We fly tools, parts and supplies to work sites without road access, and our own technicians service and repair the fleet.
We want a battery-powered heavy-lift cargo quadcopter that travels in a van and is flown by a crew of one or two.

1. It carries 50 kg hanging beneath it on our release hook. The hook's shackle has a 16 mm pin. The hanging point leaves at least 350 mm free above the ground.
2. It hovers for 20 minutes with the full load on one charge.
3. Loaded hover stays within the drives' continuous rating. Peak lift is at least 1.4 times the loaded weight, also near the end of the charge.
4. Ready to fly without load, it weighs no more than 62 kg.
5. With rotors turning it stays within a launch pad 3.3 m square.
6. For transport it packs down to 1.2 m long, 1.1 m wide and 1.1 m high. One person does this without tools, and it stands by itself on level ground throughout, with or without batteries.
7. One person changes the batteries in the field. No single battery weighs more than 10 kg.
8. It works in rain and is hosed down afterwards (IPX6).
9. It must refuse to start while anything that packs down is not secured. Someone outside the rotors' reach must be able to cut the drives even if the flight computer has failed.
10. It detects obstacles ahead and sends back a forward picture.
11. Knocks in loading are daily. A damaged arm or motor is exchanged on site with hand tools within 30 minutes.
12. We expect 200 aircraft a year at a middle price. Repair cost weighs as much with us as purchase price.
13. The maker should have the usual shop for this trade: CNC machining, sheet and tube work, composites, printing and electronics assembly, with outside suppliers for castings, mouldings, springs and finishing.

## Design

**What 50 kg asks of each rotor**

The batteries decide the weight. Twenty minutes of loaded hover takes about 5 kWh, and four packs of 68.4 V and 22 Ah hold 6.0 kWh and weigh 35.3 kg. My estimate for the whole machine with cables is 72 kg, not the 62 kg asked, so I size the lift for 122 kg: 1197 N, or 299 N a rotor. For arms, hinges and frame the load case is the peak, rounded up to 590 N a rotor.

**Large propellers, one to a motor**

Each propeller is 1422 mm across. By momentum theory, 299 N over 1.59 m² needs 2.6 kW. At an estimated 76% rotor efficiency and 87.5% drive efficiency, four rotors draw 15.7 kW. Propellers of 1 m would need 1.42 times as much, 22 kW, and 7.4 kWh for the 20 minutes, more than the packs hold.

Two propellers on each arm would survive a motor failure. But a second stator, magnet ring, controller and blade pair weighs 2.65 kg, or 10.6 kg an aircraft. I keep single rotors, so one stopped rotor ends the flight; this hazard stays open. Against that fall it needs a parachute that cuts the drives and opens by itself; its place clear of the packs' way out, its weight, which comes on top of the 122 kg, and its least height have to be worked out and tested. Below that height it saves nobody, so no one may stand under or close to the flying aircraft: can your sites keep to that?

The motors sit 1565 mm apart across and 1503 mm along, so neighbouring discs clear by 81 mm.

**Direct drive at the arm's end**

Loaded hover takes about 15.9 N m at an estimated 2070 rpm. A gearbox would allow a smaller motor but adds something to seal and service, so an outrunner of 122 by 40 mm drives the propeller directly. It is rated at 21 N m and peaks at 31 N m. At 50 rpm per volt, hover needs 83 A from a 120 A controller.

The stator is bonded to a turned 6061 carrier that holds two 6003 bearings. The lower one takes the thrust, and a wave spring preloads both. The controller is screwed to the finned lid that closes the pod from below. The blades pivot on 12 mm pins, 45 mm from the shaft. In hover each pulls 3.3 kN (0.24 kg at about 0.29 m), so a bronze sleeve lines its root.

**Arms that pass each other**

Folding the arms straight down fails: 700 mm of arm and 80 mm of pod nose do not fit below a hinge 668 mm above the ground. Folding them level along the body fails too, because front and rear arm want the same space. I roll each hinge 10 degrees about its arm and set the rear hinges 14 mm higher than the front ones. The rear arms then fold forward and up, the front ones back and down, and where they cross their centre lines are 135 mm apart.

The arm is a bought carbon tube, 45 by 41 mm. At the knuckle's end it bends at 127 MPa (590 N x 600 mm / 2780 mm³). The same tube in aluminium would weigh 467 g against 265 g.

**A lock without play**

The hinge carries 590 N x 0.7 m = 413 N m. A loose pull pin needs clearance, and 0.1 mm at 76 mm from the hinge pin becomes 0.9 mm at the rotor. Instead a 16 mm shaft, cut to a half round, turns into a notch in the knuckle and draws the arm onto its stop.

Thrust presses the knuckle's back on the fork above and pulls on pin and shaft below. With about 35 mm between push and pull, that is 5.9 kN each. The shaft's 92 mm³ section sees about 330 MPa; stainless 420 at 34 HRC yields at about 800 MPa. The hinge pin is weaker: its threaded lower end has about 84 mm³ and also holds 4.5 kN of preload. Its stress, with notch and fatigue, has to be worked out before release. A lock shaft of the same shape at 12 mm would see nearly 800 MPa.

The lever must be lifted 3.5 mm before it turns, and it stands proud until it is fully shut. A sensor in the knuckle sees the shaft. Fork and knuckle are milled from 7075; forging dies for 800 a year would still leave every bore and fitting face to mill.

**Frame and battery bay**

The frame is a rectangle of 30 by 70 by 2 mm 6061 tube. Welding would soften the tube at the corners, where the arms load it. Milled 7075 corner blocks push prongs into the tubes instead, bonded and screwed. A rail sees at most 590 N x 0.75 m / 6700 mm³ = 66 MPa.

One large battery would break the 10 kg limit, so four packs of 8.8 kg stand in a folded sheet tub between the rails. They lift out upward after their plugs, two thumb screws and a hold-down bar.

**Hanging point and skids**

A 12 mm thick beam straddles the tub and has an 18 mm eye for the shackle. Above the eye 16 mm of metal remains, which bends at 61 MPa under 490 N and about 120 MPa at peak lift, against a yield of about 240 MPa. Each side stands on one hoop of 25 mm tube, bent in one piece instead of joined from legs and skid. Its pads are 720 mm apart, next to the bends. At 600 mm only about 3 degrees would remain before it tips with the packs out and both rear arms folded. The 60 mm more at each end, under a centre of mass about 0.7 m up, add 5 degrees (60 / 700 = 0.086). The crossbars' tees are printed in PA12, since their saddle follows a leg that leans two ways. The crossbars sit 370 mm above the ground: at 436 mm they would lie right under four of the hoods' screws, which go in from below.

**Cables and the stop line**

Packs feed a fused distribution board under the rear hood. Two 8 AWG wires and a signal lead run to each pod through corner block and arm; those that come from the other end of the frame pass through a rail. Each arm plugs into a sealed socket at its root. Folding draws out an estimated 80 mm of cable, and a loose helix in the tube keeps 92 mm of slack.

A stop button on the tail and a radio receiver both act on a line that opens the switches in all four packs, without the flight controller.

**Covers, water and knocks**

The bay and pods are open and drain. Water is kept out by sealed packs, plugs and some sealed units, potted controllers and varnished boards. PC-ABS hoods cover the avionics and the power board. I mould them because forming from sheet would not give their screw bosses and baffles, and the radar looks through the plastic. EPDM bumpers take the knocks at the arm ends and come off with two screws.

**Assembly and exchange**

The frame comes first, with avionics and power board on its decks, then skids and tub, then forks and arms, and last hoods, packs and propellers. To exchange an arm, open the lock, undo one screw, take off its cap, draw the hinge pin and unplug.

**Check against the brief**

1. Payload: beam and lift suffice by calculation; the whole load path is to be tested. Hook: met, the 16 mm pin fits the 18 mm eye, whose lowest point is 436 mm above the ground, where 350 mm is asked.
2. Hover of 20 minutes: 5.2 of 6.0 kWh on paper before the parachute, each kilogram of which takes about 0.06 kWh more (5.2 x 1.5 / 122); to be tested.
3. Lift reserve, also before the parachute: hover uses 76% of rated torque. Peak lift is about 1.95 times the weight on full packs (31 against 15.9 N m) and an estimated 1.56 near empty; to be tested on a thrust stand.
4. Mass: missed, about 72 kg against 62 kg. The packs leave 26.7 kg for the rest, which weighs 36.7 kg before the parachute: may the mass stand, or should load or hover time shrink?
5. Launch pad: met, 2.99 by 2.93 m on 3.3 m square.
6. Folding: length and height met, an estimated 1.04 of 1.2 m and 0.93 of 1.1 m, without tools. The width, an estimated 1.01 of 1.1 m, is to be measured with the blades strapped. Standing and folding by one person are to be tested. Fold one side after the other, rear arm first; with the packs out and only both rear arms folded, about 8 degrees remain before it tips. Eight loose straps, not in the model yet, must come with the aircraft for transport: one round each arm and its blades, one from each folded front arm to the rear leg beside it, and one on each side round both arms where they cross. Blade friction is an estimated 4 to 6 N m, so hover may leave a blade 2 to 3 degrees off; they should be spread fully by hand, and the catches of point 9 must hold them there.
7. Batteries: mass met, 8.8 kg each of 10 kg allowed; the change by one person is to be tried.
8. IPX6: to be tested. The hoods' rear seal and the lamp boards are the doubtful places. Flight controller, satellite receiver, data radio and radar aren't specified as sealed and must be; the 6003 bearings need seals (2RS), and the lamp boards potting.
9. Start interlock: the four arm locks are sensed; to be tested, also with a lock nearly shut. Missed for the blades, which have no sensor. Each needs a catch at full spread and a sensor that bars arming until it holds; reading it on a resting rotor has to be worked out. Remote stop: provided; to be tested.
10. Obstacle radar and camera: provided; to be tested, the radar through the closed hood.
11. Exchange in 30 minutes: to be tested.
12. Price and repair cost: not costed, which must be done before release. The moulds for hoods and bumpers are spread over few pieces.
13. Shop: met. Milling, turning, sheet and tube work, printing and board assembly suffice; mouldings, springs and finishing come from outside.

The model that follows has neither the parachute nor the sensed blade catches. Without these two and an answer on its mass it can't be released.

design.py (build123d, millimetres) builds the pieces and their assembly, and ends with product, the parts list, where each made piece names the folder of its shop programs. Its other words: bodies: what moves as one, the first standing still; joins: how the copies of a body hold; joints: a tree, each at 0 in the pose drawn; stops: copies that meet at the end of a range; springs: their two ends; cables: drawn only; order: each copy with the way it comes from, and how far; show: about six seconds of the product at work; carries: the load of its use; yearly: how many are made in a year; spec: the ratings, loads, sizes and flows of such a product; drives: what moves each axis; tools: tool points with their payload; balances: it walks, flies, swims or balances. Part 1 of 3:

FILE: design.py
"""Heavy-lift cargo quadcopter for 50 kg: four folding arms, direct-drive pods, battery box and hoop skids."""

import functools
import math

from build123d import *


# Layout: x across, the nose toward -y, z up from the floor
HINGE_X, HINGE_Y, ARM_ANGLE, ARM_LENGTH = 209, 350, 35, 700
FRAME_Z, STAGGER = 675, 7  # the front arms lie this much under the frame's middle, the rear ones over it
HINGE_ROLL, FOLD = 10, 118  # rolled hinges let the folded arms cross
ARMS = {"front left": (-1, -1), "front right": (1, -1), "rear left": (-1, 1), "rear right": (1, 1)}
PROPELLER_ANGLES = (-53, 63, 54, -52)

# Threads and their holes
PITCH = {3: 0.5, 4: 0.7, 5: 0.8, 6: 1, 8: 1.25, 12: 1.75, 16: 1, 24: 1.5}  # M16 and M24 are the fine threads of panel parts
TAP_DRILL = {3: 2.5, 4: 3.3, 5: 4.2, 6: 5, 8: 6.8}
CLEARANCE = {3: 3.4, 4: 4.5, 5: 5.5, 6: 6.6, 8: 8.5}
CLINCH = {4: (5.4, 7.9), 5: (6.4, 8.7)}  # shank and body
LEAD = 0.5  # lead-in of bores and shafts
DOWEL_TIGHT, DOWEL_LOCATES, DOWEL_FREE = -0.02, 0.05, 0.1  # a hole, against its ISO 2338 pin

# Frame
TUBE_W, TUBE_H, TUBE_WALL, TUBE_R = 30, 70, 2, 1
BAY_X, BAY_Y, CROSS_END = 128, 288, 112  # inner faces of rails and crossmembers; half a crossmember
RAIL_X, CROSS_Y = BAY_X + TUBE_W / 2, BAY_Y + TUBE_W / 2
DECK_T, PLATE_T = 3, 2
DECK_Z, PLATE_Z = FRAME_Z - TUBE_H / 2, FRAME_Z + TUBE_H / 2  # the frame's underside and top
UNDER_Z, OVER_Z = DECK_Z - DECK_T, PLATE_Z + PLATE_T
PRONG_L, PRONG_W, PRONG_H, PRONG_GAP, PRONG_LEAD, PRONG_SCREWS = 30, 25.6, 65.6, 46, 0.8, (8, 22)  # 0.2 a side for the adhesive
FRAME_HOLES = [(RAIL_X, BAY_Y - d) for d in PRONG_SCREWS] + [(CROSS_END - d, CROSS_Y) for d in PRONG_SCREWS]
CORNER_WALL, CORNER_FACE_WALL, CORNER_R = 7, 14, 6.5
RAIL_WINDOW_W, BAY_WINDOW_Y, BAY_WINDOW_W = 20, 329, 18  # cable ways
GROMMET_X, GROMMET_Z, GROMMET_HOLE, GROMMET_BORE = 45, 692, 24, 19
TUB_SCREW_Y, TUB_SCREW_Z, RIVET_NUT_D = (-225, -75, 75, 225), 670, 7

# Arm hinge: X along the arm, Y toward the side to which it folds, Z along the pin
PIN_Y, PIN_D, LOCK_D = 38, 10, 16
COLLAR_D, TAKE_UP, SPIGOT_L = 14, 0.5, 8  # the pin's collar and its cap's spigot lie in the lugs
HINGE_HEAD_D, KEY_R, KEY_D, KEY_L = 24, 11, 3, 10  # a dowel in the lug keys the pin's head
FORK_BACK, FORK_FACE, FORK_H, FORK_GAP, LUG_R = -32, -18, 60, 42.2, 13
FORK_BOLTS = [(y, z) for y in (-23, 23) for z in (-15, 15)]
FORK_DOWELS, FORK_DOWEL_D, FORK_DOWEL_L = [(-23, 0), (23, 0)], 5, 16
FORK_CABLE_D, FORK_COUNTERBORE, FORK_MOUTH, FORK_LEAD = 32, 6.5, 11, 1  # the gap is wider at its mouth
ARM_SOCKET_D, ARM_SOCKET_L, ARM_COLLAR_D, ARM_COLLAR_T, ARM_PLUG_D, ARM_PLUG_L, ARM_NOSE_D, ARM_NOSE_L = 24, 16, 28, 3, 26, 22, 18, 12
STOP_R, STOP_D, STOP_PLAY, STOP_DEPTH, LOCK_TURN = 13, 4, 0.4, 2.5, 90  # the lever's stop pin and its groove
STOP_REACH, LIFT = 5.5, 3.5  # the pin drops into a hole at the groove's shut end, and the lever is lifted to free it
RAMP, LOCK_FILLET, NOTCH_DRAW, LIP_R = 1.5, 2, 0.03, 1  # the notch lies short, so that the shaft draws the arm onto its stop
LOCK_SENSOR_D, LOCK_SENSOR_L, LOCK_SENSOR_AT = 4, 12, (-2, LOCK_D / 2 + 0.2 - PIN_Y, 0)  # it looks into the notch
TONGUE_H, HEAD_H, HEAD_START, HEAD_END, HEAD_W = 40, 57, 19, 42, 60
BARREL_D, BARREL_ROOT_D, BARREL_TAPER_END, BARREL_END = 51, 56, 70, 100
TOOTH_R, TOOTH_AT = 8, 15  # the tooth that ends the fold
KNUCKLE_WAY, MOUTH_R = (46, 29, 6.5), 3  # cable way: width, height, corner radius; its rounded edge
BUSH_D, BUSH_L, BUSH_FLANGE_D, BUSH_FLANGE_T = 12, 12, 18, 1
FORK_PLAY = FORK_GAP - TONGUE_H - 2 * BUSH_FLANGE_T
LEVER_FOOT, LEVER_UNDER, LEVER_TOP, LEVER_L, LEVER_HUB_D, LEVER_PIN_Z, LEVER_PIN_L = FORK_H / 2, 45, 53, 52, 22, 34.5, 20
STEM_D, STEM_TOP, STEM_THREAD, LEVER_WASHER = 12, 52, 8, (15, 5.3, 1.2)
SPRING_SEAT, SPRING_ROOM_D, SPRING_D, SPRING_WIRE, SPRING_COILS, SPRING_FREE = 39, 15.5, 14.8, 1.2, 3, 19  # 14 N seated, 23 N lifted
LOCK_HEAD_D, PIN_HEAD_D, HEAD_T = 22, 18, 2.5
CAP_D, CAP_T, CONE_WASHER_H = 18, 2, 1.75  # the conical washer is 2 high when free
ARM_D, ARM_WALL, ARM_START, ARM_SCREW_X = 45, 2, 22, 33

# Motor pod: X along the arm, origin where the rotor's axis meets the tube's
POD_R, POD_WALL, POD_BOTTOM, POD_TOP, POD_ROOF = 50, 3.5, -26, 28, 22
NECK_W, NECK_END, CLAMP_END, CLAMP_GAP, CLAMP_BOTTOM = 68, -105, -73, 1, -31
TUBE_STOP, ROOM_START, POD_SCREW_X, POD_CABLE_D, POD_BORE = -38, -34, -52, 38, ARM_D + 0.1
CLAMP_SCREWS = [(x, y) for x in (-97, -81) for y in (-28.5, 28.5)]
CLAMP_SEAT = -11
SINK_SCREW_R, SINK_ANGLES, SINK_BOSS_R, SINK_RECESS_D = 43, (60, 120, 240, 300), 6, 9
SINK_T, FIN_H, FIN_GAP, FIN_PITCH, DRAIN_AT = 2.5, 2.5, 5, 8, (42, 0)
ESC_SIZE, ESC_X, ESC_SCREW_X = (66, 56, 25), 5, (-18, 22)
PILOT_D, CARRIER_SCREW_R = 40, 28
PHASE_R, PHASE_ANGLES, PHASE_D, PHASE_WAY_D, SEAL_D = 41.5, (-17, 0, 17), 5.5, 6.5, 8  # each thin-walled 8 AWG phase wire drops from the stator through a seal of its own
BUMPER_ROWS = [(-31, 62, 53), (-23, 70, 55.5), (-5, 77, 58), (12, 80, 59), (27.5, 72, 57)]  # z, nose, half width
BUMPER_START, BUMPER_SCREW_X, BUMPER_SCREW_Z, BUMPER_WALL = 8, 21.5, 8, 4
BUMPER_GROOVE_Y, BUMPER_GROOVE_Z, BUMPER_GROOVE_W, BUMPER_GROOVE_DEPTH = (-12, 0, 12), (-24, -2), 3, 1.2
SPOT_Y, SPOT_D, BUMPER_THREAD, BUMPER_SPACER_D, BUMPER_SPACER_L = 43.5, 8, 8.5, 6, 7  # the bumper's screws clamp flanged spacers to spot faces
LAMP_END, LAMP_HEAD_END, LAMP_NECK_END, LAMP_W, LAMP_NECK_W, LAMP_TOP = -130, -98, -70, 58, 28, 62
LAMP_WALL, LAMP_FOOT, LAMP_SCREWS = 2.5, 3, [(-89, -21), (-89, 21)]
LENS_W, LENS_H, LENS_T, LENS_Z = 53, 30, 2, 45
LAMP_BOARD, LAMP_BOARD_X, LAMP_BOARD_HOLE_Y = (42, 20, 1.6), -111, 16.5
LAMP_LEAD_X, LAMP_SEAL_X, LAMP_GROOVE_W, LAMP_GROOVE_DEPTH, LAMP_SEAL_L, LAMP_WIRE_D, LAMP_WIRE_Y = -78, -27.5, 4, 3, 2.5, 1, 1

# Motor, its inside
BEARING_BORE, BEARING_D, BEARING_W, BEARING_Z = 17, 35, 10, (24, 60)  # 6003
BEARING_SPRING = (34.4, 30.4, 1.5)  # outside, inside, working height
CARRIER_FLANGE_D, CARRIER_FLANGE_T, CARRIER_SHOULDER_D, CARRIER_BORE = 126, 3, 82, 30
CARRIER_RECESS, AIR_HOLE_R, AIR_HOLE_D = (21.5, 34.5, 46), 55.5, 9  # recess: radii and floor
CARRIER_DRAIN_D, DRAIN_W, DRAIN_DEPTH, DRAIN_END = 12, 6, 2, POD_R + 4  # the recess drains over the pod's roof to the outside
STATOR_D, STATOR_BORE, STATOR_Z, STATOR_H, COIL_END = 122, 76, 36, 40, 4
BELL_D, BELL_BOTTOM, BELL_TOP, BELL_CEILING, BELL_EDGE = 134, 35, 86, 78, 3
BELL_HUB_D, RECESS_D, RECESS_TOP = 66, 127, 81.5  # the coils' ends lie in a recess round the bell's hub
RING_D, RING_BORE, RING_TOP, RING_H = 131, 123, 76.5, 41
VENTS, VENT_RADII, SPOKE_W = 6, (35, 58), 12
FAN_SLOTS, FAN_SLOT_Z, FAN_SLOT_H, FAN_CUTTER_D, FAN_CUTTER_R = 12, 77.5, 5, 32, 77.5
SPIGOT_D, SPACER_D, SPACER_COLLAR_D, SPACER_COLLAR_W, SHAFT_LEAD = 24, 22, 29.4, 4, 1

# Propeller
BLADE_PIVOT, BLADE_SWING, SEAT_T, COVER_T = 45, 100, 7, 5
HUB_SCREWS = [(x, y) for x in (-21, 21) for y in (-13, 13)]
BLADE_PIN_D, BLADE_PIN_NECK, SLEEVE_D, ROOT_R, ROOT_T, ROOT_NECK, ROOT_END = 12, 10, 16, 17, 12, 17, 32
WASHER_D, WASHER_T, PAD_BORE, PAD_T, PAD_SQUEEZED = 30, 1, 13, 2, 1.7
SEAT_TOP = BELL_TOP + SEAT_T
ROOT_Z = SEAT_TOP + WASHER_T + PAD_SQUEEZED + ROOT_T / 2
COVER_Z = 2 * ROOT_Z - SEAT_TOP
# from the pivot, leading edge, trailing edge, pitch angle, thickness, rise; 508 mm pitch, 1422 mm across
BLADE_ROWS = [(29, 14, -14, 0, 9, 0), (55, 20, -21, 9, 8, 0), (85, 29, -36, 18, 7, -0.5), (125, 35, -48, 20, 6.4, -2), (180, 36, -49, 18, 6, -2), (260, 34, -43, 14.5, 5.2, 0),
              (360, 29, -35, 11.5, 4.4, 1), (470, 24, -28, 9, 3.6, -1), (570, 19, -21, 7.5, 2.8, -6), (630, 14, -16, 7, 2.2, -12), (666, 5, -12, 6.5, 1.8, -20)]
BLADE_EDGE = 0.8

# Landing gear
LEG_X, LEG_Y, SKID_X, SKID_Y = 150, 358, 264, 538  # a leg's top, and where its line meets the skid's
LEG_D, LEG_WALL, LEG_BEND, LEG_START = 25, 1.5, 100, 22
FOOT_D, FOOT_END_D, FOOT_BORE, FOOT_L, FOOT_Y = 39, 31, LEG_D - 1, 76, 360  # the pads sit next to the bends, so that it stands with one end's arms folded
SOCKET_D, SOCKET_L, SOCKET_BOLT = 32, 56, 42
LEG_SPIGOT_D, LEG_SPIGOT_H = 14, 2.5  # it locates the socket in the deck
BAR_D, BAR_WALL, BAR_Z, BAR_START = 16, 1.5, 370, 26  # at this height the bars leave the hood screws' way free
TEE_W, TEE_H, TEE_L, TEE_TAPER_END, TEE_SCREW, TEE_BOLT = 21, 52, 56, 40, 13, 46
SADDLE_W, SADDLE_BACK, TEE_SLEEVE_D = 32, 7, 6  # sleeves keep the screws from crushing saddle and leg
LEG_TOP, LEG_FOOT = Vector(LEG_X, LEG_Y, UNDER_Z), Vector(SKID_X, SKID_Y, FOOT_D / 2)
LEG_WAY = (LEG_FOOT - LEG_TOP).normalized()
LEG_TILT, LEG_SPLAY = math.degrees(math.acos(-LEG_WAY.Z)), math.degrees(math.asin(LEG_WAY.X))
BAR_AT = LEG_TOP + LEG_WAY * ((BAR_Z - UNDER_Z) / LEG_WAY.Z)
BAR_L = round(2 * (BAR_AT.X - BAR_START))

# Battery box
BOX_T, BOX_BEND, BOX_FLOOR, BOX_TOP, BOX_Y = 1.5, 1.5, 478, 680, 284.5
BOX_FLANGE, BOX_FLANGE_Z, PANEL_SCREW_X, PANEL_SCREW_Z = 22, (484, 636), 114, (500, 560, 620)
PACK, PACK_PITCH, PACK_PLUG_X, PACK_PLUG_Z = (236, 124, 170), 128, 75, 14
PACK_LEAD, PACK_WELL, PACK_HANDLE = 6, (90, 96, 36), (20, 10)
PACK_Y, LOCATOR_Y = [PACK_PITCH * (k - 1.5) for k in range(4)], [PACK_PITCH * (k - 2) for k in range(5)]
PACK_TOP = BOX_FLOOR + BOX_T + PACK[2]
TAB_W, TAB_L, HOLD_Y, HOLD_W, FOAM_T, FLOOR_VENT = 80, 24, 271, 15, 4.5, (150, 70)
TIE_Y, TIE_HOLE_D, TIE_BORE, TIE_OUT = (30, 160), 5, 17.4, 12  # ties hold the packs' leads to the hold-down bar
LOCATOR_Z, LOCATOR_L, LOCATOR_W, LOCATOR_T, LOCATOR_SCREWS, LOCATOR_HOLE_D = 525, 180, 36, 2, (20, 95), 3.2
LOCATOR_RIB, LOCATOR_FIN, LOCATOR_RAMP, LOCATOR_BOSS_D, LOCATOR_BOSS_H = 8, 22, 25, 6.4, 9.5  # a pack has 0.5 of play to the ribs and 0.8 to the fins
BEAM_T, BEAM_H, BEAM_X, BEAM_EAR, BEAM_SCREW_Z, EYE_D, EYE_R, EYE_Z = 12, 22, BAY_X + 0.3, 6, (494, 512), 18, 17, 453

# Hoods: rows of z and the outline's right half, from the frame outward
HOOD_WALL, HOOD_START, GASKET_T, GASKET_W, GASKET_SQUEEZED = 2.5, 335, 3, 8, 2
HOOD_Z, HOOD_LIP_Z = DECK_Z + GASKET_SQUEEZED, OVER_Z + GASKET_SQUEEZED  # the skirts run straight down to the decks
# The front hood's shoulders fall away under the blade tips
FRONT_HOOD = [(HOOD_Z, [(172, HOOD_START), (172, 408), (144, 447)]), (706, [(171, HOOD_START + 1), (171, 405), (143, 445)]), (736, [(158, HOOD_START + 2), (158, 358), (114, 441)]),
              (747, [(148, HOOD_START + 7), (148, 356), (108, 428)])]
FRONT_NOSE = [(HOOD_Z, [(62, 372), (62, 452), (50, 474)]), (752, [(56, 374), (56, 448), (45, 472)]), (762, [(52, 378), (52, 444), (42, 464)])]
REAR_HOOD = [(HOOD_Z, [(167, HOOD_START), (167, 412), (116, 452)]), (700, [(166, HOOD_START + 1), (166, 408), (114, 450)]), (717, [(165, HOOD_START + 2), (164, 402), (110, 438)]),
             (724, [(160, HOOD_START + 4), (156, 396), (104, 420)])]
REAR_HUMP = [(715, [(64, 341), (162, 341), (160, 398), (70, 420)]), (732, [(68, 344), (152, 344), (148, 390), (72, 406)]), (739, [(74, 349), (132, 349), (130, 382), (76, 394)])]
HOOD_CLEAR = [(215, 280), (215, 426), (151, 381), (139, 370), (111, 346)]  # room for corner block and hinge
FRONT_POSTS, REAR_POSTS, POST_L, BOSS_D, BAFFLE_AT = [(126, 378), (66, 420)], [(116, 375), (50, 411)], (90, 70), 9.5, (162, 392)
DRUM_Y, DRUM_D, DRUM_H, ROD_X, ROD_Y, ROD_Z, ROD_D, ROD_H = 412, 61, 78, 138, 366, 757, 14, 55
ROD_SEAT_Z, ROD_STUD, EAR_X, EAR_TOP = 728, 12, 40, 776

# Electronics
CONTROLLER, CONTROLLER_Y, DAMPER_H, DAMPER_AT = (84, 56, 22), 384, 10, (34, 20)
MODULE, MODULE_X, MODULE_Y, MODULE_SCREW = (44, 56, 18), 98, 402, 18
BRACKET_W, BRACKET_FOOT, BRACKET_LEG, BRACKET_T, BRACKET_HOLE_X, BRACKET_FOOT_HOLE, BRACKET_LEG_HOLE = 30, 20, 38, 1.5, 8, 13, 27
RADAR, RADAR_Y, CAMERA, CAMERA_X, CAMERA_Y, CAMERA_HOLE_D = (64, 12, 44), 429, (28, 22, 28), -43, 396, 11
CAMERA_HOLE = (-43, 425)
BOARD, BOARD_Y, BOARD_HOLES, STANDOFF_L = (204, 70, 2), 369, [(x, y) for x in (-93, 0, 93) for y in (-28, 28)], 12
BOARD_Z, BOARD_HOLE_D, LAMP_BOARD_HOLE_D = UNDER_Z + STANDOFF_L, 4.3, 3.2
BOARD_PLUG_X, BOARD_PLUG_Y, BOARD_POLE, BOARD_POLE_D = (-78, -58, -38, -18, 18, 38, 58, 78), -6, 8, 6.2  # pods and packs in turn
PLUG_OUTLINE, SOCKET_H, PLUG_H = [(3.5, -17), (7.5, -13), (7.5, 17), (-7.5, 17), (-7.5, -13), (-3.5, -17)], 14, 12
AUX_AT, SENSE_AT = (58, 29), (-54, 28)  # the board's plugs for the converter and for the voltage sense
STOP_PLUG_X, STOP_PLUG_Y = (28, 48, 68), -29  # the stop line's plugs on each side: two packs, and the button or the receiver
CONVERTER, CONVERTER_Y, CONVERTER_SCREW, BUTTON_AT = (70, 26, 20), 422, 25, (-70, 420)
RECEIVER, RECEIVER_AT, RECEIVER_SCREW = (36, 22, 14), (80, 424), 10
STOP_BUTTON_Z, STOP_BUTTON_D, STOP_BUTTON_L, STOP_BUTTON_HOLE = 680, 16, 26, 16.25

UP = (Align.CENTER, Align.CENTER, Align.MIN)
DOWN = (Align.CENTER, Align.CENTER, Align.MAX)


def polar(radius, angle):
    return radius * math.cos(math.radians(angle)), radius * math.sin(math.radians(angle))


def both_sides(half):
    """A closed outline from its right half."""
    return [*half, *[(-x, y) for x, y in reversed(half)]]


def mirrored(points):
    return [(s * x, y) for x, y in points for s in (-1, 1)]


def facing(point, way):
    """A place whose Z points along way."""
    return Location(Plane(point, z_dir=way))


def reflected(place, side, end):
    """A place at the rear right, carried to another corner."""
    plane, flip = Plane(place), lambda v: (side * v.X, end * v.Y, v.Z)
    return Location(Plane(flip(plane.origin), x_dir=flip(plane.x_dir), z_dir=flip(plane.z_dir)))


def plan(along, aside):
    """A point of the rear right corner, from the hinge's middle along the arm and toward its folding side."""
    (ax, ay), (bx, by) = polar(along, ARM_ANGLE), polar(aside, ARM_ANGLE - 90)
    return HINGE_X + ax + bx, HINGE_Y + ay + by


def inset(points, by, closed=True):
    """The outline moved inward; its corners run anticlockwise."""
    ways = [(Vector(after) - Vector(here)).normalized() for here, after in zip(points, [*points[1:], points[0]])]
    pairs = zip([ways[-1], *ways], ways) if closed else zip([ways[0], *ways], [*ways[:-1], ways[-2]])
    shifts = [Vector(-a.Y - b.Y, a.X + b.X) * (by / (1 + a.dot(b))) for a, b in pairs]
    return [(x + shift.X, y + shift.Y) for (x, y), shift in zip(points, shifts)]


def rounded(points, radius, z=0):
    face = Face(Wire.make_polygon([(x, y, z) for x, y in points]))
    return face.fillet_2d(radius, face.vertices())


def turned(profile):
    """A solid of revolution about Z from (radius, z) corners."""
    return Solid.revolve(Face(Wire.make_polygon([(r, 0, z) for r, z in profile])), 360, Axis.Z)


def bore(d, depth, lead=LEAD):
    """A flat-bottomed hole from z = 0 down, with its lead-in."""
    return turned([(0, 0), (d / 2 + lead, 0), (d / 2, -lead), (d / 2, -depth), (0, -depth)] if lead else [(0, 0), (d / 2, 0), (d / 2, -depth), (0, -depth)])


def tapped(size, depth):
    """A blind tapped hole: the thread, the core three pitches further, and the drill's point."""
    core, end = TAP_DRILL[size] / 2, depth + 3 * PITCH[size]
    return turned([(0, 0), (size / 2, 0), (size / 2, -depth), (core, -depth), (core, -end), (0, -end - core * math.tan(math.radians(20)))])


def hinge_plane(side, end):
    along = Vector(side * polar(1, ARM_ANGLE)[0], end * polar(1, ARM_ANGLE)[1], 0)
    level, rise = polar(1, HINGE_ROLL)
    aside = Vector(side * polar(level, ARM_ANGLE - 90)[0], end * polar(level, ARM_ANGLE - 90)[1], end * rise)
    return Plane((side * HINGE_X, end * HINGE_Y, FRAME_Z + end * STAGGER), x_dir=along, z_dir=along.cross(aside))


# ---------------------------------------------------------------- frame

def frame_tube(plane, half_length):
    with BuildPart() as tube:
        with BuildSketch(plane):
            RectangleRounded(TUBE_W, TUBE_H, TUBE_R)
            Rectangle(TUBE_W - 2 * TUBE_WALL, TUBE_H - 2 * TUBE_WALL, mode=Mode.SUBTRACT)
        extrude(amount=half_length, both=True)
    return tube.part


def make_side_rail():
    with BuildPart() as rail:
        add(frame_tube(Plane.XZ, BAY_Y))
        with Locations(*[(0, end * (BAY_Y - d)) for end in (-1, 1) for d in PRONG_SCREWS]):
            Hole(CLEARANCE[5] / 2)
        with Locations(*[facing((-TUBE_W / 2, y, TUB_SCREW_Z - FRAME_Z), (-1, 0, 0)) for y in TUB_SCREW_Y]):
            add(bore(RIVET_NUT_D, 2 * TUBE_WALL, 0), mode=Mode.SUBTRACT)
    return rail.part


@functools.cache
def make_front_crossmember():
    with BuildPart() as member:
        add(frame_tube(Plane.YZ, CROSS_END))
        with Locations(*[(side * (CROSS_END - d), 0) for side in (-1, 1) for d in PRONG_SCREWS]):
            Hole(CLEARANCE[5] / 2)
    return member.part


def make_rear_crossmember():
    with BuildPart() as member:
        add(make_front_crossmember())
        with Locations(*[facing((x, 0, GROMMET_Z - FRAME_Z), (0, 1, 0)) for x in (-GROMMET_X, GROMMET_X)]):
            Hole(GROMMET_HOLE / 2)
    return member.part


CORNER_OUTLINE = [(CROSS_END, BAY_Y), (186, BAY_Y), plan(FORK_BACK, 36), plan(FORK_BACK, -52), (141, 369), (CROSS_END, 345)]
CORNER_WINDOW = [(CROSS_END + CORNER_WALL, BAY_Y + CORNER_WALL), plan(FORK_BACK - CORNER_FACE_WALL, 35), plan(FORK_BACK - CORNER_FACE_WALL, -30), (CROSS_END + CORNER_WALL, 344)]
CORNER_FACE = Pos(0, 0, -FRAME_Z) * Location(hinge_plane(1, 1)) * Pos(FORK_BACK, 0, 0)
CORNER_THREAD = 18


@functools.cache
def make_right_corner_block():
    """Joins rail and crossmember by two pairs of prongs, and carries fork and leg. Turned over, it serves in front."""
    with BuildPart() as block:
        with BuildSketch() as outline:
            Polygon(*CORNER_OUTLINE, align=None)
            fillet(outline.vertices().filter_by(lambda v: v.X > CROSS_END + 1), 2)
        extrude(amount=TUBE_H / 2, both=True)
        for root in (Plane.XZ.offset(-BAY_Y).shift_origin((RAIL_X, BAY_Y, 0)), Plane((CROSS_END, CROSS_Y, 0), x_dir=(0, -1, 0), z_dir=(-1, 0, 0))):
            with BuildSketch(root):
                with Locations((0, -(PRONG_H + PRONG_GAP) / 4), (0, (PRONG_H + PRONG_GAP) / 4)):
                    RectangleRounded(PRONG_W, (PRONG_H - PRONG_GAP) / 2, 1)
            extrude(amount=PRONG_L)
            chamfer(block.edges().group_by(Axis(root.origin, root.z_dir))[-1], PRONG_LEAD)
        extrude(rounded(CORNER_WINDOW, CORNER_R), TUBE_H, both=True, mode=Mode.SUBTRACT)
        for mouth, width in ((Plane((RAIL_X, BAY_Y, 0), x_dir=(1, 0, 0), z_dir=(0, 1, 0)), RAIL_WINDOW_W), (Plane((CROSS_END, BAY_WINDOW_Y, 0), x_dir=(0, 1, 0), z_dir=(1, 0, 0)), BAY_WINDOW_W)):
            with BuildSketch(mouth):
                RectangleRounded(width, PRONG_GAP - 2, CORNER_R)
            extrude(amount=CORNER_WALL + 3, mode=Mode.SUBTRACT)
        with Locations(*FRAME_HOLES):
            Hole(5 / 2)
        with Locations((LEG_X, LEG_Y)):
            Hole(CLEARANCE[8] / 2)
        with Locations(*[CORNER_FACE * facing((0, y, z), (1, 0, 0)) for y, z in FORK_BOLTS]):
            add(tapped(6, CORNER_THREAD), mode=Mode.SUBTRACT)
        with Locations(*[CORNER_FACE * facing((0, y, z), (1, 0, 0)) for y, z in FORK_DOWELS]):
            add(bore(FORK_DOWEL_D + DOWEL_TIGHT, FORK_DOWEL_L / 2, 0), mode=Mode.SUBTRACT)
        with Locations(CORNER_FACE * facing((0, 0, 0), (1, 0, 0))):
            add(bore(ARM_SOCKET_D, CORNER_FACE_WALL + 1, 0), mode=Mode.SUBTRACT)
    return block.part


def make_left_corner_block():
    with BuildPart() as block:
        add(mirror(make_right_corner_block(), Plane.YZ, mode=Mode.PRIVATE))
    return block.part


PLATE_EDGE = [(BAY_X + 0.5, BAY_Y), (BAY_X + 0.5, BAY_Y - PRONG_L - 2), (BAY_X + TUBE_W, BAY_Y - PRONG_L - 2), (BAY_X + TUBE_W, BAY_Y), (186, BAY_Y), plan(FORK_BACK - 0.5, 36)]
DECK_CORNER = plan(FORK_BACK - 0.5, -52)
FRONT_RIM, REAR_RIM = [*FRONT_HOOD[0][1][1:], (FRONT_NOSE[0][1][1][0], FRONT_HOOD[0][1][-1][1]), *FRONT_NOSE[0][1][1:]], REAR_HOOD[0][1][1:]  # where the hoods stand


def frame_plate(edge, thickness, holes, leg_hole=LEG_SPIGOT_D + 0.3):
    """A plate over both corner blocks of one end, drawn for the rear. holes: (diameter, places)."""
    with BuildPart() as plate:
        extrude(rounded(both_sides(PLATE_EDGE + edge), 1), thickness, dir=(0, 0, 1))
        for d, places in [(CLEARANCE[5], mirrored(FRAME_HOLES)), (leg_hole, mirrored([(LEG_X, LEG_Y)])), *holes]:
            with Locations(*places):
                Hole(d / 2)
    return plate.part


def make_top_plate():
    return frame_plate([plan(FORK_BACK - 0.5, -20), (171, 392), (151, 378), *CORNER_OUTLINE[-2:]], PLATE_T, [], CLEARANCE[8])


DAMPERS = [(x * DAMPER_AT[0], CONTROLLER_Y + y * DAMPER_AT[1]) for x in (-1, 1) for y in (-1, 1)]
MODULE_SCREWS = mirrored([(MODULE_X, MODULE_Y - MODULE_SCREW), (MODULE_X, MODULE_Y + MODULE_SCREW)])
BRACKET_SCREWS = [(x + s * BRACKET_HOLE_X, y - BRACKET_FOOT_HOLE) for x, y in ((0, RADAR_Y), (CAMERA_X, CAMERA_Y)) for s in (-1, 1)]
REAR_SCREWS = mirrored([(CONVERTER_SCREW, CONVERTER_Y)]) + [(RECEIVER_AT[0] + s * RECEIVER_SCREW, RECEIVER_AT[1]) for s in (-1, 1)]


def make_front_deck():
    holes = [(CLEARANCE[4], mirrored(FRONT_POSTS) + MODULE_SCREWS), (CLEARANCE[3], DAMPERS), (CLINCH[4][0], [(-x, y) for x, y in BRACKET_SCREWS]), (CAMERA_HOLE_D, [(-CAMERA_HOLE[0], CAMERA_HOLE[1])])]
    return frame_plate([DECK_CORNER, (FRONT_RIM[0][0], 392), *FRONT_RIM], DECK_T, holes)


def make_rear_deck():
    holes = [(CLEARANCE[4], mirrored(REAR_POSTS) + REAR_SCREWS), (7.1, [(x, BOARD_Y + y) for x, y in BOARD_HOLES]), (7.2, [BUTTON_AT])]
    return frame_plate([DECK_CORNER, (REAR_RIM[0][0], 389), *REAR_RIM], DECK_T, holes)


# ---------------------------------------------------------------- hoods

def shell_body(rows, wall=0, radius=7, whole=False):
    """A faceted body through the rows; with a wall, the room inside it."""
    faces = []
    for k, (z, points) in enumerate(rows):
        z -= bool(wall) * (k == 0) + wall * (k == len(rows) - 1) + wall / 2 * (k == len(rows) - 2)
        faces.append(rounded(inset(points if whole else both_sides(points), wall), radius - wall, z).outer_wire())
    return Solid.make_loft(faces, ruled=True)


def wedge(place, height, foot, top):
    """A drafted block that stands on the place; foot and top: length and width."""
    return place * Solid.make_loft([Wire.make_rect(*foot), Wire.make_rect(*top, Plane.XY.offset(height))], ruled=True)


def hood(outside, inside, posts, seat, ceilings):
    """Hollows the outside, and gives it its bosses, the baffles beside the forks and the way to the frame."""
    with BuildPart() as room:
        add(inside)
        add([wedge(reflected(Pos(*BAFFLE_AT, DECK_Z - 2) * Rot(0, 0, ARM_ANGLE), side, 1), 110, (22, 1.4), (25, 3.6)) for side in (-1, 1)], mode=Mode.SUBTRACT)
        with Locations(*[(x, y, seat) for x, y in mirrored(posts)]):
            Cone(BOSS_D / 2, BOSS_D / 2 + 0.4, 30, align=UP, mode=Mode.SUBTRACT)
    clear = [Wire.make_polygon([(x, y, z) for x, y in inset(both_sides(HOOD_CLEAR), -by)]) for z, by in ((DECK_Z, 1.2), (HOOD_LIP_Z, 0))]
    with BuildPart() as shell:
        add(outside)
        add([Solid.make_loft(clear, ruled=True), room.part], mode=Mode.SUBTRACT)
        for post, ceiling in zip(posts, ceilings):
            with Locations(*[(x, y, seat) for x, y in mirrored([post])]):
                add(turned([(0, 0), (2.5, 0), (2.5, 8), (2.25, ceiling - HOOD_WALL - seat), (0, ceiling - HOOD_WALL - seat)]), mode=Mode.SUBTRACT)
    return shell.part


def front_body(wall=0):
    """With the nose, the seats of the rod antennas, and the ears that guard the satellite antenna."""
    top = FRONT_NOSE[-1][0]
    with BuildPart() as body:
        add([shell_body(FRONT_HOOD, wall), shell_body(FRONT_NOSE, wall)])
        with Locations(*mirrored([(ROD_X, ROD_Y)])):
            add(turned([(0, ROD_SEAT_Z - wall), (15 - wall, ROD_SEAT_Z - wall), (14.5 - wall, ROD_Z - 4 - wall / 2), (11 - wall / 2, ROD_Z - wall), (0, ROD_Z - wall)]))
        add([wedge(Pos(x, DRUM_Y, top - 1 - wall), EAR_TOP - top + 1, (11 - 2 * wall, 56 - 2 * wall), (7.5 - 2 * wall, 17 - 2 * wall)) for x in (-EAR_X, EAR_X)])
    return body.part


def rear_body(wall=0):
    humps = [REAR_HUMP, [(z, [(-x, y) for x, y in reversed(points)]) for z, points in REAR_HUMP]]
    return shell_body(REAR_HOOD, wall) + [shell_body(rows, wall, whole=True) for rows in humps]


def make_front_hood():
    with BuildPart() as front:
        add(hood(front_body(), front_body(HOOD_WALL), FRONT_POSTS, DECK_Z + POST_L[0], 2 * [FRONT_HOOD[-1][0]]))
        with Locations(*[(x, y, ROD_Z) for x, y in mirrored([(ROD_X, ROD_Y)])]):
            Hole(CLEARANCE[6] / 2, 2 * HOOD_WALL)
        with Locations((0, DRUM_Y, FRONT_NOSE[-1][0])):
            Hole(12.5 / 2, 2 * HOOD_WALL)
        add(wedge(Pos(0, FRONT_RIM[-1][1], DECK_Z), 8, (6, 12), (5, 12)), mode=Mode.SUBTRACT)  # breather
    return front.part


def rear_shell():
    return hood(rear_body(), rear_body(HOOD_WALL), REAR_POSTS, DECK_Z + POST_L[1], [REAR_HUMP[-1][0], REAR_HOOD[-1][0]])


TAIL_FOOT, TAIL_TOP = [Vector(0, points[-1][1], z) for z, points in REAR_HOOD[:2]]
TAIL_SLOPE = (TAIL_TOP - TAIL_FOOT) / (TAIL_TOP - TAIL_FOOT).Z
STOP_BUTTON_AT = facing(TAIL_FOOT + TAIL_SLOPE * (STOP_BUTTON_Z - HOOD_Z), TAIL_SLOPE.cross(Vector(1, 0, 0)))


def make_rear_hood():
    with BuildPart() as rear:
        add(rear_shell())
        with Locations(STOP_BUTTON_AT):
            Hole(STOP_BUTTON_HOLE / 2, 2 * HOOD_WALL)
    return rear.part


def gasket(edge):
    """A band inside an open outline that runs anticlockwise."""
    with BuildPart() as band:
        with BuildSketch():
            Polygon(*edge, *inset(edge, GASKET_W, closed=False)[::-1], align=None)
        extrude(amount=GASKET_T)
    return band.part


def make_front_gasket():
    return gasket(both_sides([(FRONT_RIM[0][0], 396), *FRONT_RIM]))


def make_rear_gasket():
    return gasket(both_sides([(REAR_RIM[0][0], 393), *REAR_RIM]))


def make_lip_gasket():
    return gasket(both_sides([(-170, 384), (-170, HOOD_START - 2)]))


# ---------------------------------------------------------------- arm hinge

def hull(circles):
    """The outline stretched round circles (x, y, radius) that are listed anticlockwise."""
    touches = []
    for (ax, ay, ar), (bx, by, br) in zip(circles, [*circles[1:], circles[0]]):
        touches.append(math.degrees(math.atan2(by - ay, bx - ax) - math.acos((ar - br) / math.hypot(bx - ax, by - ay))))
    edges = []
    for k, (x, y, r) in enumerate(circles):
        start, sweep = touches[k - 1], (touches[k] - touches[k - 1]) % 360
        nx, ny, nr = circles[(k + 1) % len(circles)]
        arc = [Vector(x, y) + polar(r, start + sweep * f) for f in (0, 0.5, 1)]
        edges += [*([Edge.make_three_point_arc(*arc)] if r else []), Edge.make_line(arc[2], Vector(nx, ny) + polar(nr, touches[k]))]
    return Face(Wire(edges))


STOP_SLACK = math.degrees(STOP_PLAY / 2 / STOP_R)  # the groove's centre line ends this much short of the pin's travel
CATCH_AT, KEY_AT = Vector(0, -PIN_Y) + polar(STOP_R, STOP_SLACK), Vector(-KEY_R, PIN_Y)


def make_hinge_fork():
    """Symmetric about its middle plane, so that one fork serves all four corners."""
    side, lug = PIN_Y + LUG_R, (FORK_H - FORK_GAP) / 2
    with BuildPart() as fork:
        outline = [(FORK_BACK + 2, 2 - side, 2), (0, -PIN_Y, LUG_R), (STOP_R, -PIN_Y, 5.5), (0, PIN_Y, LUG_R), (FORK_BACK + 2, side - 2, 2)]
        extrude(hull(outline), FORK_H / 2, both=True)
        with BuildSketch(Plane.XZ):
            gap = [(FORK_FACE, FORK_GAP / 2), (FORK_MOUTH - FORK_LEAD, FORK_GAP / 2), (FORK_MOUTH, FORK_GAP / 2 + FORK_LEAD), (2 * STOP_R, FORK_GAP / 2 + FORK_LEAD)]
            Polygon(*[(x, -z) for x, z in gap], *gap[::-1], align=None)
        extrude(amount=2 * side, both=True, mode=Mode.SUBTRACT)
        for way in (-1, 1):
            for at, d, lead in (((0, PIN_Y), COLLAR_D, LEAD), ((0, -PIN_Y), LOCK_D, LEAD), (CATCH_AT, STOP_D + STOP_PLAY, 0), (KEY_AT, KEY_D + DOWEL_TIGHT, 0)):
                with Locations(Pos(at) * facing((0, 0, way * FORK_H / 2), (0, 0, way))):
                    add(bore(d, lug + 1, lead), mode=Mode.SUBTRACT)
            with BuildSketch(Plane.XY.offset(way * FORK_H / 2)):
                SlotArc(Edge.make_circle(STOP_R, Plane((0, -PIN_Y)), STOP_SLACK, LOCK_TURN - STOP_SLACK), STOP_D + STOP_PLAY)
            extrude(amount=STOP_DEPTH, both=True, mode=Mode.SUBTRACT)
        with Locations(*[facing((FORK_FACE, y, z), (1, 0, 0)) for y, z in FORK_BOLTS]):
            add([bore(CLEARANCE[6], FORK_FACE - FORK_BACK, 0), bore(11, FORK_COUNTERBORE, 0)], mode=Mode.SUBTRACT)
        with Locations(*[facing((FORK_FACE, y, z), (1, 0, 0)) for y, z in FORK_DOWELS]):
            add(bore(FORK_DOWEL_D + DOWEL_LOCATES, FORK_FACE - FORK_BACK, 0), mode=Mode.SUBTRACT)
        with Locations(facing((FORK_FACE, 0, 0), (1, 0, 0))):
            add(bore(FORK_CABLE_D, FORK_FACE - FORK_BACK, 1), mode=Mode.SUBTRACT)
    return fork.part


def knuckle_way():
    """The room of the cable way, which flares at the knuckle's back."""
    with BuildPart() as room:
        with BuildSketch(Plane.YZ.offset(FORK_FACE)):
            RectangleRounded(*KNUCKLE_WAY)
        extrude(amount=ARM_START - FORK_FACE)
        with Locations((FORK_FACE, 0, 0)):
            Box(1, HEAD_W, HEAD_H, align=(Align.MAX, Align.CENTER, Align.CENTER))
        fillet(room.faces().filter_by(Axis.X).sort_by(Axis.X)[1].inner_wires()[0].edges(), MOUTH_R)
    return room.part


LOCK_SENSOR = facing(LOCK_SENSOR_AT, (0, 1, 0))


def make_arm_knuckle():
    """Swings in the fork. Its back is the open stop, the notch takes the lock shaft, and the tooth is the folded stop."""
    tooth = polar(TOOTH_AT, math.degrees(math.acos((FORK_FACE + TOOTH_R) / TOOTH_AT)) - FOLD)
    flank = 0.6 - PIN_Y
    outline = [(FORK_FACE + 2, flank + 4, 2), (0, flank + 40, 40), (HEAD_END, -HEAD_W / 2, 0), (HEAD_END, HEAD_W / 2, 0), (tooth[0], PIN_Y + tooth[1], TOOTH_R), (0, PIN_Y, LUG_R), (FORK_FACE + 2, 20, 2)]
    with BuildPart() as knuckle:
        with BuildSketch() as head:
            add(hull(outline))
            with Locations((NOTCH_DRAW, -PIN_Y)):  # the notch is reamed in the hinge, with the arm on its stop
                Circle(LOCK_D / 2, mode=Mode.SUBTRACT)
            fillet(head.vertices().sort_by_distance((0, -PIN_Y, 0))[:2], LIP_R)
        extrude(amount=HEAD_H / 2, both=True)
        for way in (-1, 1):
            with BuildSketch(Plane.XY.offset(way * TONGUE_H / 2)):
                Polygon((-30, -60), (HEAD_START, -60), (HEAD_START, HEAD_W / 2), (HEAD_START + 15, 60), (-30, 60), align=None)
            extrude(amount=way * HEAD_H, mode=Mode.SUBTRACT)
            with Locations(facing((0, PIN_Y, way * TONGUE_H / 2), (0, 0, way))):
                add(bore(BUSH_D, TONGUE_H / 2), mode=Mode.SUBTRACT)
            with Locations(facing((ARM_SCREW_X, 0, way * HEAD_H / 2), (0, 0, way))):
                add(bore(5, HEAD_H / 2, 0), mode=Mode.SUBTRACT)
        with Locations(LOCK_SENSOR):
            Hole((LOCK_SENSOR_D + 0.1) / 2, LOCK_SENSOR_L)
        with Locations(facing((0, 0, 0), (1, 0, 0))):
            add(turned([(0, HEAD_END), (BARREL_ROOT_D / 2, HEAD_END), (BARREL_D / 2, BARREL_TAPER_END), (BARREL_D / 2, BARREL_END), (0, BARREL_END)]))
        with Locations(facing((BARREL_END, 0, 0), (1, 0, 0))):
            add(bore(ARM_D + 0.2, BARREL_END - ARM_START), mode=Mode.SUBTRACT)
        add(knuckle_way(), mode=Mode.SUBTRACT)
    return knuckle.part


KEY_SLOT = KEY_R - 0.25  # the centre of its round end


def make_hinge_pin():
    """Its screw draws the collar onto the upper bush, and so the knuckle onto the lower lug: 4.5 kN, for 7 N m of friction against the 2.4 N m of a folded arm's weight.
    The key pin in the head's slot takes the collar's drag, so that none of it reaches the screw."""
    r, collar, head, seat, end = PIN_D / 2 - 0.02, COLLAR_D / 2 - 0.02, FORK_H / 2 + TAKE_UP, FORK_GAP / 2 - FORK_PLAY, TAKE_UP - FORK_H / 2
    with BuildPart() as pin:
        add(turned([(0, head + HEAD_T), (HINGE_HEAD_D / 2 - LEAD, head + HEAD_T), (HINGE_HEAD_D / 2, head + HEAD_T - LEAD), (HINGE_HEAD_D / 2, head), (collar, head), (collar, seat),
                    (r, seat), (r, end + LEAD), (r - LEAD, end), (0, end)]))
        with BuildSketch(Plane.XY.offset(head)):
            with Locations((KEY_SLOT + KEY_D / 2, 0)):
                SlotCenterToCenter(KEY_D, KEY_D + DOWEL_FREE)
        extrude(amount=HEAD_T, mode=Mode.SUBTRACT)
        with Locations(facing((0, 0, end), (0, 0, -1))):
            add(tapped(6, 10), mode=Mode.SUBTRACT)
    return pin.part


def make_hinge_cap():
    """Lies under the lower lug, and its spigot carries the pin's end."""
    r, top = COLLAR_D / 2 - 0.02, HEAD_T + SPIGOT_L
    with BuildPart() as cap:
        add(turned([(0, 0), (CAP_D / 2, 0), (CAP_D / 2, HEAD_T), (r, HEAD_T), (r, top - LEAD), (r - LEAD, top), (0, top)]))
        with Locations((0, 0, top)):
            add(bore(PIN_D, SPIGOT_L), mode=Mode.SUBTRACT)
        Hole(CLEARANCE[6] / 2)
    return cap.part


def make_pin_cap():
    with BuildPart() as cap:
        add(turned([(CLEARANCE[6] / 2, 0), (CAP_D / 2, 0), (CAP_D / 2, CAP_T - 1), (CAP_D / 2 - 1, CAP_T), (CLEARANCE[6] / 2, CAP_T)]))
    return cap.part


LIFT_SLOT = (LEVER_PIN_Z - 0.3, LEVER_PIN_Z + LIFT - DOWEL_FREE / 2)  # the centres of its ends


def make_lock_shaft():
    """Half round between the lugs: the round half lies in the knuckle's notch, and a quarter turn takes it out. The flat on the leading edge draws a slipped arm home."""
    r, stem, seat, shoulder = LOCK_D / 2 - 0.015, STEM_D / 2 - 0.025, -FORK_H / 2, FORK_H / 2 - 0.5
    with BuildPart() as shaft:
        add(turned([(0, seat - HEAD_T), (LOCK_HEAD_D / 2 - LEAD, seat - HEAD_T), (LOCK_HEAD_D / 2, seat - HEAD_T + LEAD), (LOCK_HEAD_D / 2, seat), (r, seat), (r, shoulder - LEAD), (r - LEAD, shoulder),
                    (stem, shoulder), (stem, STEM_TOP - LEAD), (stem - LEAD, STEM_TOP), (0, STEM_TOP)]))
        for turn, flat in ((0, 0), (90, LOCK_D / 2 - RAMP), (-90, LOCK_D / 2 - RAMP)):
            with BuildSketch(Plane.XZ.rotated((0, 0, turn))):
                with Locations((flat + LOCK_D / 2, 0)):
                    RectangleRounded(LOCK_D, FORK_GAP, LOCK_FILLET)
            extrude(amount=LOCK_D, both=True, mode=Mode.SUBTRACT)
        with BuildSketch(Plane.XZ):
            with Locations((0, sum(LIFT_SLOT) / 2)):
                SlotCenterToCenter(LIFT_SLOT[1] - LIFT_SLOT[0], STOP_D + DOWEL_FREE, rotation=90)
        extrude(amount=STEM_D, both=True, mode=Mode.SUBTRACT)
        with Locations((0, 0, STEM_TOP)):
            add(tapped(5, STEM_THREAD), mode=Mode.SUBTRACT)
    return shaft.part


def make_lock_lever():
    """Slides on the shaft's stem, which its cross pin turns. It can't be turned until it is lifted against the spring in its hub, and it stands proud until it is fully shut."""
    with BuildPart() as lever:
        extrude(Pos(0, 0, LEVER_UNDER) * hull([(0, 0, LEVER_HUB_D / 2), (LEVER_L - 6, 0, 6)]), LEVER_TOP - LEVER_UNDER, dir=(0, 0, 1))
        extrude(Pos(0, 0, LEVER_FOOT) * hull([(0, 0, LEVER_HUB_D / 2), (STOP_R, 0, 4.5)]), LEVER_UNDER - LEVER_FOOT, dir=(0, 0, 1))
        with Locations(facing((0, 0, LEVER_FOOT), (0, 0, -1))):
            add(bore(STEM_D, LEVER_TOP), mode=Mode.SUBTRACT)
        with Locations((0, 0, LEVER_TOP)):
            add(bore(SPRING_ROOM_D, LEVER_TOP - SPRING_SEAT), mode=Mode.SUBTRACT)
        with Locations((STOP_R, 0), facing((0, 0, LEVER_PIN_Z), (0, 1, 0))):
            Hole((STOP_D + DOWEL_TIGHT) / 2)
    return lever.part

def make_lock_spring():
    return ring(SPRING_D, SPRING_D - 2 * SPRING_WIRE, STEM_TOP - SPRING_SEAT)


def arm_tube(side):
    """Carbon tube along X, with the holes for the locating screws of knuckle and pod."""
    with BuildPart() as tube:
        with BuildSketch(Plane.YZ.offset(ARM_START)):
            Circle(ARM_D / 2)
            Circle(ARM_D / 2 - ARM_WALL, mode=Mode.SUBTRACT)
        extrude(amount=ARM_LENGTH + TUBE_STOP - ARM_START)
        with Locations(Pos(ARM_SCREW_X, 0, 0) * Rot(-side * HINGE_ROLL, 0, 0), facing((ARM_LENGTH + POD_SCREW_X, 0, 0), (0, 1, 0))):
            Hole(5.2 / 2)
    return tube.part


# ---------------------------------------------------------------- motor pod

CARRIER_SCREWS = [polar(CARRIER_SCREW_R, 45 + 90 * k) for k in range(4)]
SINK_SCREWS = [polar(SINK_SCREW_R, a) for a in SINK_ANGLES]
PHASES = [polar(PHASE_R, a) for a in PHASE_ANGLES]
BUMPER_SPOTS = [facing((BUMPER_SCREW_X, side * SPOT_Y, BUMPER_SCREW_Z), (0, side, 0)) for side in (-1, 1)]


def make_pod_base():
    with BuildPart() as base:
        with BuildSketch(Plane.XY.offset(POD_BOTTOM)) as outline:
            Circle(POD_R)
            Rectangle(-NECK_END, NECK_W, align=(Align.MAX, Align.CENTER))
            fillet(outline.vertices().filter_by_position(Axis.X, -POD_R, -1), 10)
            fillet(outline.vertices().group_by(Axis.X)[0], 2)
        extrude(amount=POD_TOP - POD_BOTTOM)
        with Locations((CLAMP_END + CLAMP_GAP / 2, 0, CLAMP_GAP / 2)):
            Box(50, 2 * NECK_W, 40, align=(Align.MAX, Align.CENTER, Align.MAX), mode=Mode.SUBTRACT)
        with BuildSketch(Plane.XY.offset(POD_BOTTOM)) as room:  # the controller's room
            Circle(POD_R - POD_WALL)
            with Locations((ROOM_START, 0)):
                Rectangle(POD_R, 2 * POD_R, align=(Align.MAX, Align.CENTER), mode=Mode.SUBTRACT)
            with Locations(*SINK_SCREWS):
                Circle(SINK_BOSS_R, mode=Mode.SUBTRACT)
            offset(amount=-CORNER_R)
            offset(amount=CORNER_R)
        extrude(amount=POD_ROOF - POD_BOTTOM, mode=Mode.SUBTRACT)
        with Locations(facing((NECK_END, 0, 0), (-1, 0, 0))):
            add([bore(POD_BORE, TUBE_STOP - NECK_END), bore(POD_CABLE_D, ROOM_START - NECK_END + 1)], mode=Mode.SUBTRACT)
        with Locations((0, 0, POD_TOP)):
            add(bore(PILOT_D, POD_TOP - POD_ROOF), mode=Mode.SUBTRACT)
        with Locations(*CARRIER_SCREWS):
            Hole(CLEARANCE[6] / 2)
        with Locations(*PHASES, (LAMP_SEAL_X, 0)):
            Hole(SEAL_D / 2)
        with BuildSketch(Plane.XY.offset(POD_TOP)):  # groove for the lamp's lead
            with Locations(((LAMP_SEAL_X + LAMP_LEAD_X) / 2, 0)):
                SlotCenterToCenter(LAMP_SEAL_X - LAMP_LEAD_X, LAMP_GROOVE_W)
        extrude(amount=-LAMP_GROOVE_DEPTH, mode=Mode.SUBTRACT)
        with Locations(*[(x, y, POD_TOP) for x, y in LAMP_SCREWS]):
            add(tapped(4, 8), mode=Mode.SUBTRACT)
        with Locations(*[facing((x, y, POD_BOTTOM), (0, 0, -1)) for x, y in SINK_SCREWS]):
            add(tapped(4, 10), mode=Mode.SUBTRACT)
        with Locations(*[facing((x, y, CLAMP_GAP / 2), (0, 0, -1)) for x, y in CLAMP_SCREWS]):
            add(tapped(5, 11), mode=Mode.SUBTRACT)
        with Locations(*BUMPER_SPOTS):
            Cylinder(SPOT_D / 2, POD_R - SPOT_Y, align=UP, mode=Mode.SUBTRACT)
            add(tapped(4, BUMPER_THREAD), mode=Mode.SUBTRACT)
        with Locations(facing((POD_SCREW_X, 0, 0), (0, 1, 0))):
            Hole(5 / 2)
    return base.part


def make_clamp_cap():
    half, length = NECK_W / 2, CLAMP_END - NECK_END
    with BuildPart() as cap:
        with BuildSketch(Plane.YZ.offset(NECK_END)) as section:
            Polygon(*both_sides([(16, CLAMP_BOTTOM), (half, CLAMP_SEAT - 6), (half, -CLAMP_GAP / 2)]), align=None)
            fillet(section.vertices().filter_by_position(Axis.Y, CLAMP_BOTTOM, CLAMP_SEAT), 5)
            Circle(ARM_D / 2, mode=Mode.SUBTRACT)
        extrude(amount=length)
        with Locations(*CLAMP_SCREWS):
            Hole(CLEARANCE[5] / 2)
        for x, y in CLAMP_SCREWS:
            with BuildSketch(Plane.XY.offset(CLAMP_SEAT)):
                with Locations((x, y + math.copysign(5, y))):
                    SlotCenterToCenter(10, 10, rotation=90)
            extrude(amount=CLAMP_BOTTOM, mode=Mode.SUBTRACT)
    return cap.part


FIN_GROOVES = [k * FIN_PITCH for k in range(-3, 4)]


def make_heat_sink():
    """Closes the pod from below and cools the controller that is screwed to it."""
    root = POD_BOTTOM - SINK_T
    with BuildPart() as sink:
        with Locations((0, 0, POD_BOTTOM)):
            Cylinder(POD_R, SINK_T + FIN_H, align=DOWN)
        with Locations(*[(0, y, root) for y in FIN_GROOVES]):
            Box(3 * POD_R, FIN_GAP, FIN_H, align=DOWN, mode=Mode.SUBTRACT)
        with Locations(*[(x, y, root) for x, y in SINK_SCREWS + [(x, 0) for x in ESC_SCREW_X]]):
            Cylinder(SINK_RECESS_D / 2, FIN_H, align=DOWN, mode=Mode.SUBTRACT)
            Hole(CLEARANCE[4] / 2)
        with Locations(DRAIN_AT):  # drain
            Hole(CLEARANCE[4] / 2)
    return sink.part


def bumper_loft(rows, inward=0):
    return Solid.make_loft([Wire.make_ellipse(nose - inward, half - inward, Plane.XY.offset(z)) for z, nose, half in rows])


def bumper_body():
    low, high = BUMPER_GROOVE_Z
    with BuildPart() as body:
        add(bumper_loft(BUMPER_ROWS))
        with BuildPart(mode=Mode.SUBTRACT):  # grooves in the nose
            with BuildSketch(Plane.YZ.offset(POD_R)):
                with Locations(*[(y, (low + high) / 2) for y in BUMPER_GROOVE_Y]):
                    SlotOverall(high - low, BUMPER_GROOVE_W, rotation=90)
            extrude(amount=POD_R)
            add(bumper_loft(BUMPER_ROWS, BUMPER_GROOVE_DEPTH), mode=Mode.SUBTRACT)
    return body.part


def make_pod_bumper():
    with BuildPart() as bumper:
        add(bumper_body())
        with BuildPart(mode=Mode.SUBTRACT):  # two pockets let the nose give
            add(bumper_loft([(-19, 71, 56), *BUMPER_ROWS[2:4], (23, 75, 57.5)], BUMPER_WALL))
            with BuildSketch(Plane.XY.offset(-40)):
                with Locations((POD_R, -18), (POD_R, 18)):
                    Rectangle(2 * POD_R, 32)
            extrude(amount=80, mode=Mode.INTERSECT)
        Cylinder(POD_R + 0.1, 80, mode=Mode.SUBTRACT)
        with Locations((BUMPER_START, 0)):
            Box(2 * POD_R, 3 * POD_R, 80, align=(Align.MAX, Align.CENTER, Align.CENTER), mode=Mode.SUBTRACT)
        with Locations(*BUMPER_SPOTS):
            add(bumper_screw_room(25), mode=Mode.SUBTRACT)
    return bumper.part


def bumper_screw_room(length):
    """The spacer's flange squeezes the seat by 0.5."""
    seat = BUMPER_SPACER_L - 0.5
    return turned([(0, length), (4.8, length), (4.8, seat), (BUMPER_SPACER_D / 2, seat), (BUMPER_SPACER_D / 2, -0.5), (0, -0.5)])


def lamp_body():
    """The head, the narrow neck toward the motor, and the foot for the screws."""
    height = LAMP_TOP - POD_TOP
    with BuildPart() as body:
        for start, end, width, high in ((LAMP_END, LAMP_HEAD_END, LAMP_W, height), (LAMP_HEAD_END - 2, LAMP_NECK_END, LAMP_NECK_W, height - 1)):
            with BuildPart():
                block = wedge(Pos((start + end) / 2, 0, POD_TOP), high, (end - start, width), (end - start - 1, width - 1))
                add(block.fillet(4, block.edges().filter_by(Axis.X).group_by(Axis.Z)[-1]))
        add(wedge(Pos(LAMP_SCREWS[0][0] - 2, 0, POD_TOP), LAMP_FOOT, (20, LAMP_W - 2), (19.8, LAMP_W - 2.2)))
    return body.part


def lamp_room():
    """Z points out of the lens."""
    back = LAMP_END - LAMP_HEAD_END + LAMP_WALL
    with BuildPart() as room:
        for size, radius, start, end in (((LENS_W + 0.6, LENS_H + 0.6), 3.3, 10, -LENS_T), ((LENS_W - 2, LENS_H - 2), 2.5, 0, back),
                                         ((LAMP_NECK_W - 2 * LAMP_WALL, LENS_H - 3), 2, back + 1, LAMP_END - LAMP_NECK_END + LAMP_WALL)):
            with BuildSketch(Plane.XY.offset(start)):
                RectangleRounded(*size, radius)
            extrude(amount=end - start, taper=0.6 * (start <= 0))
        with Locations(*[(x, y, LAMP_END - LAMP_BOARD_X) for x, y in mirrored([(LAMP_BOARD_HOLE_Y, 0)])]):
            Cone(3.4, 3, 20, align=DOWN, mode=Mode.SUBTRACT)
            Cone(1.05, 1.2, 11, align=DOWN)
    return LAMP_BOARD_AT * Pos(0, 0, LAMP_BOARD_X - LAMP_END) * room.part


LAMP_BOARD_AT = Location(Plane((LAMP_BOARD_X, 0, LENS_Z), x_dir=(0, -1, 0), z_dir=(-1, 0, 0)))


def make_lamp_housing():
    with BuildPart() as housing:
        add(lamp_body())
        add(lamp_room(), mode=Mode.SUBTRACT)
        with Locations(*[(x, y, POD_TOP) for x, y in LAMP_SCREWS]):
            Hole(CLEARANCE[4] / 2, 2 * LAMP_FOOT)
        with Locations((LAMP_LEAD_X, 0, LENS_Z)):
            add(bore(SEAL_D, LENS_Z, 0), mode=Mode.SUBTRACT)
    return housing.part


def make_lamp_lens():
    with BuildPart() as lens:
        with BuildSketch():
            RectangleRounded(LENS_W, LENS_H, 3)
        extrude(amount=LENS_T)
    return lens.part


def bare_board(size, holes, d):
    with BuildPart() as board:
        Box(*size, align=UP)
        with Locations(*holes):
            Hole(d / 2)
    return board.part


def make_lamp_board():
    return bare_board(LAMP_BOARD, mirrored([(LAMP_BOARD_HOLE_Y, 0)]), LAMP_BOARD_HOLE_D)


def make_distribution_board():
    with BuildPart() as board:
        add(bare_board(BOARD, BOARD_HOLES, BOARD_HOLE_D))
        with Locations(*[(x, BOARD_PLUG_Y + pole * BOARD_POLE) for x in BOARD_PLUG_X for pole in (-1, 1)]):
            Hole(BOARD_POLE_D / 2)
    return board.part


CARRIER_TOP = BEARING_Z[1] + BEARING_W
CARRIER_THREAD = 12
CARRIER_DRAINS = [(0, -CARRIER_SCREW_R), (0, CARRIER_SCREW_R)]
BEARING_SPRING_Z = BEARING_Z[1] - BEARING_SPRING[2]
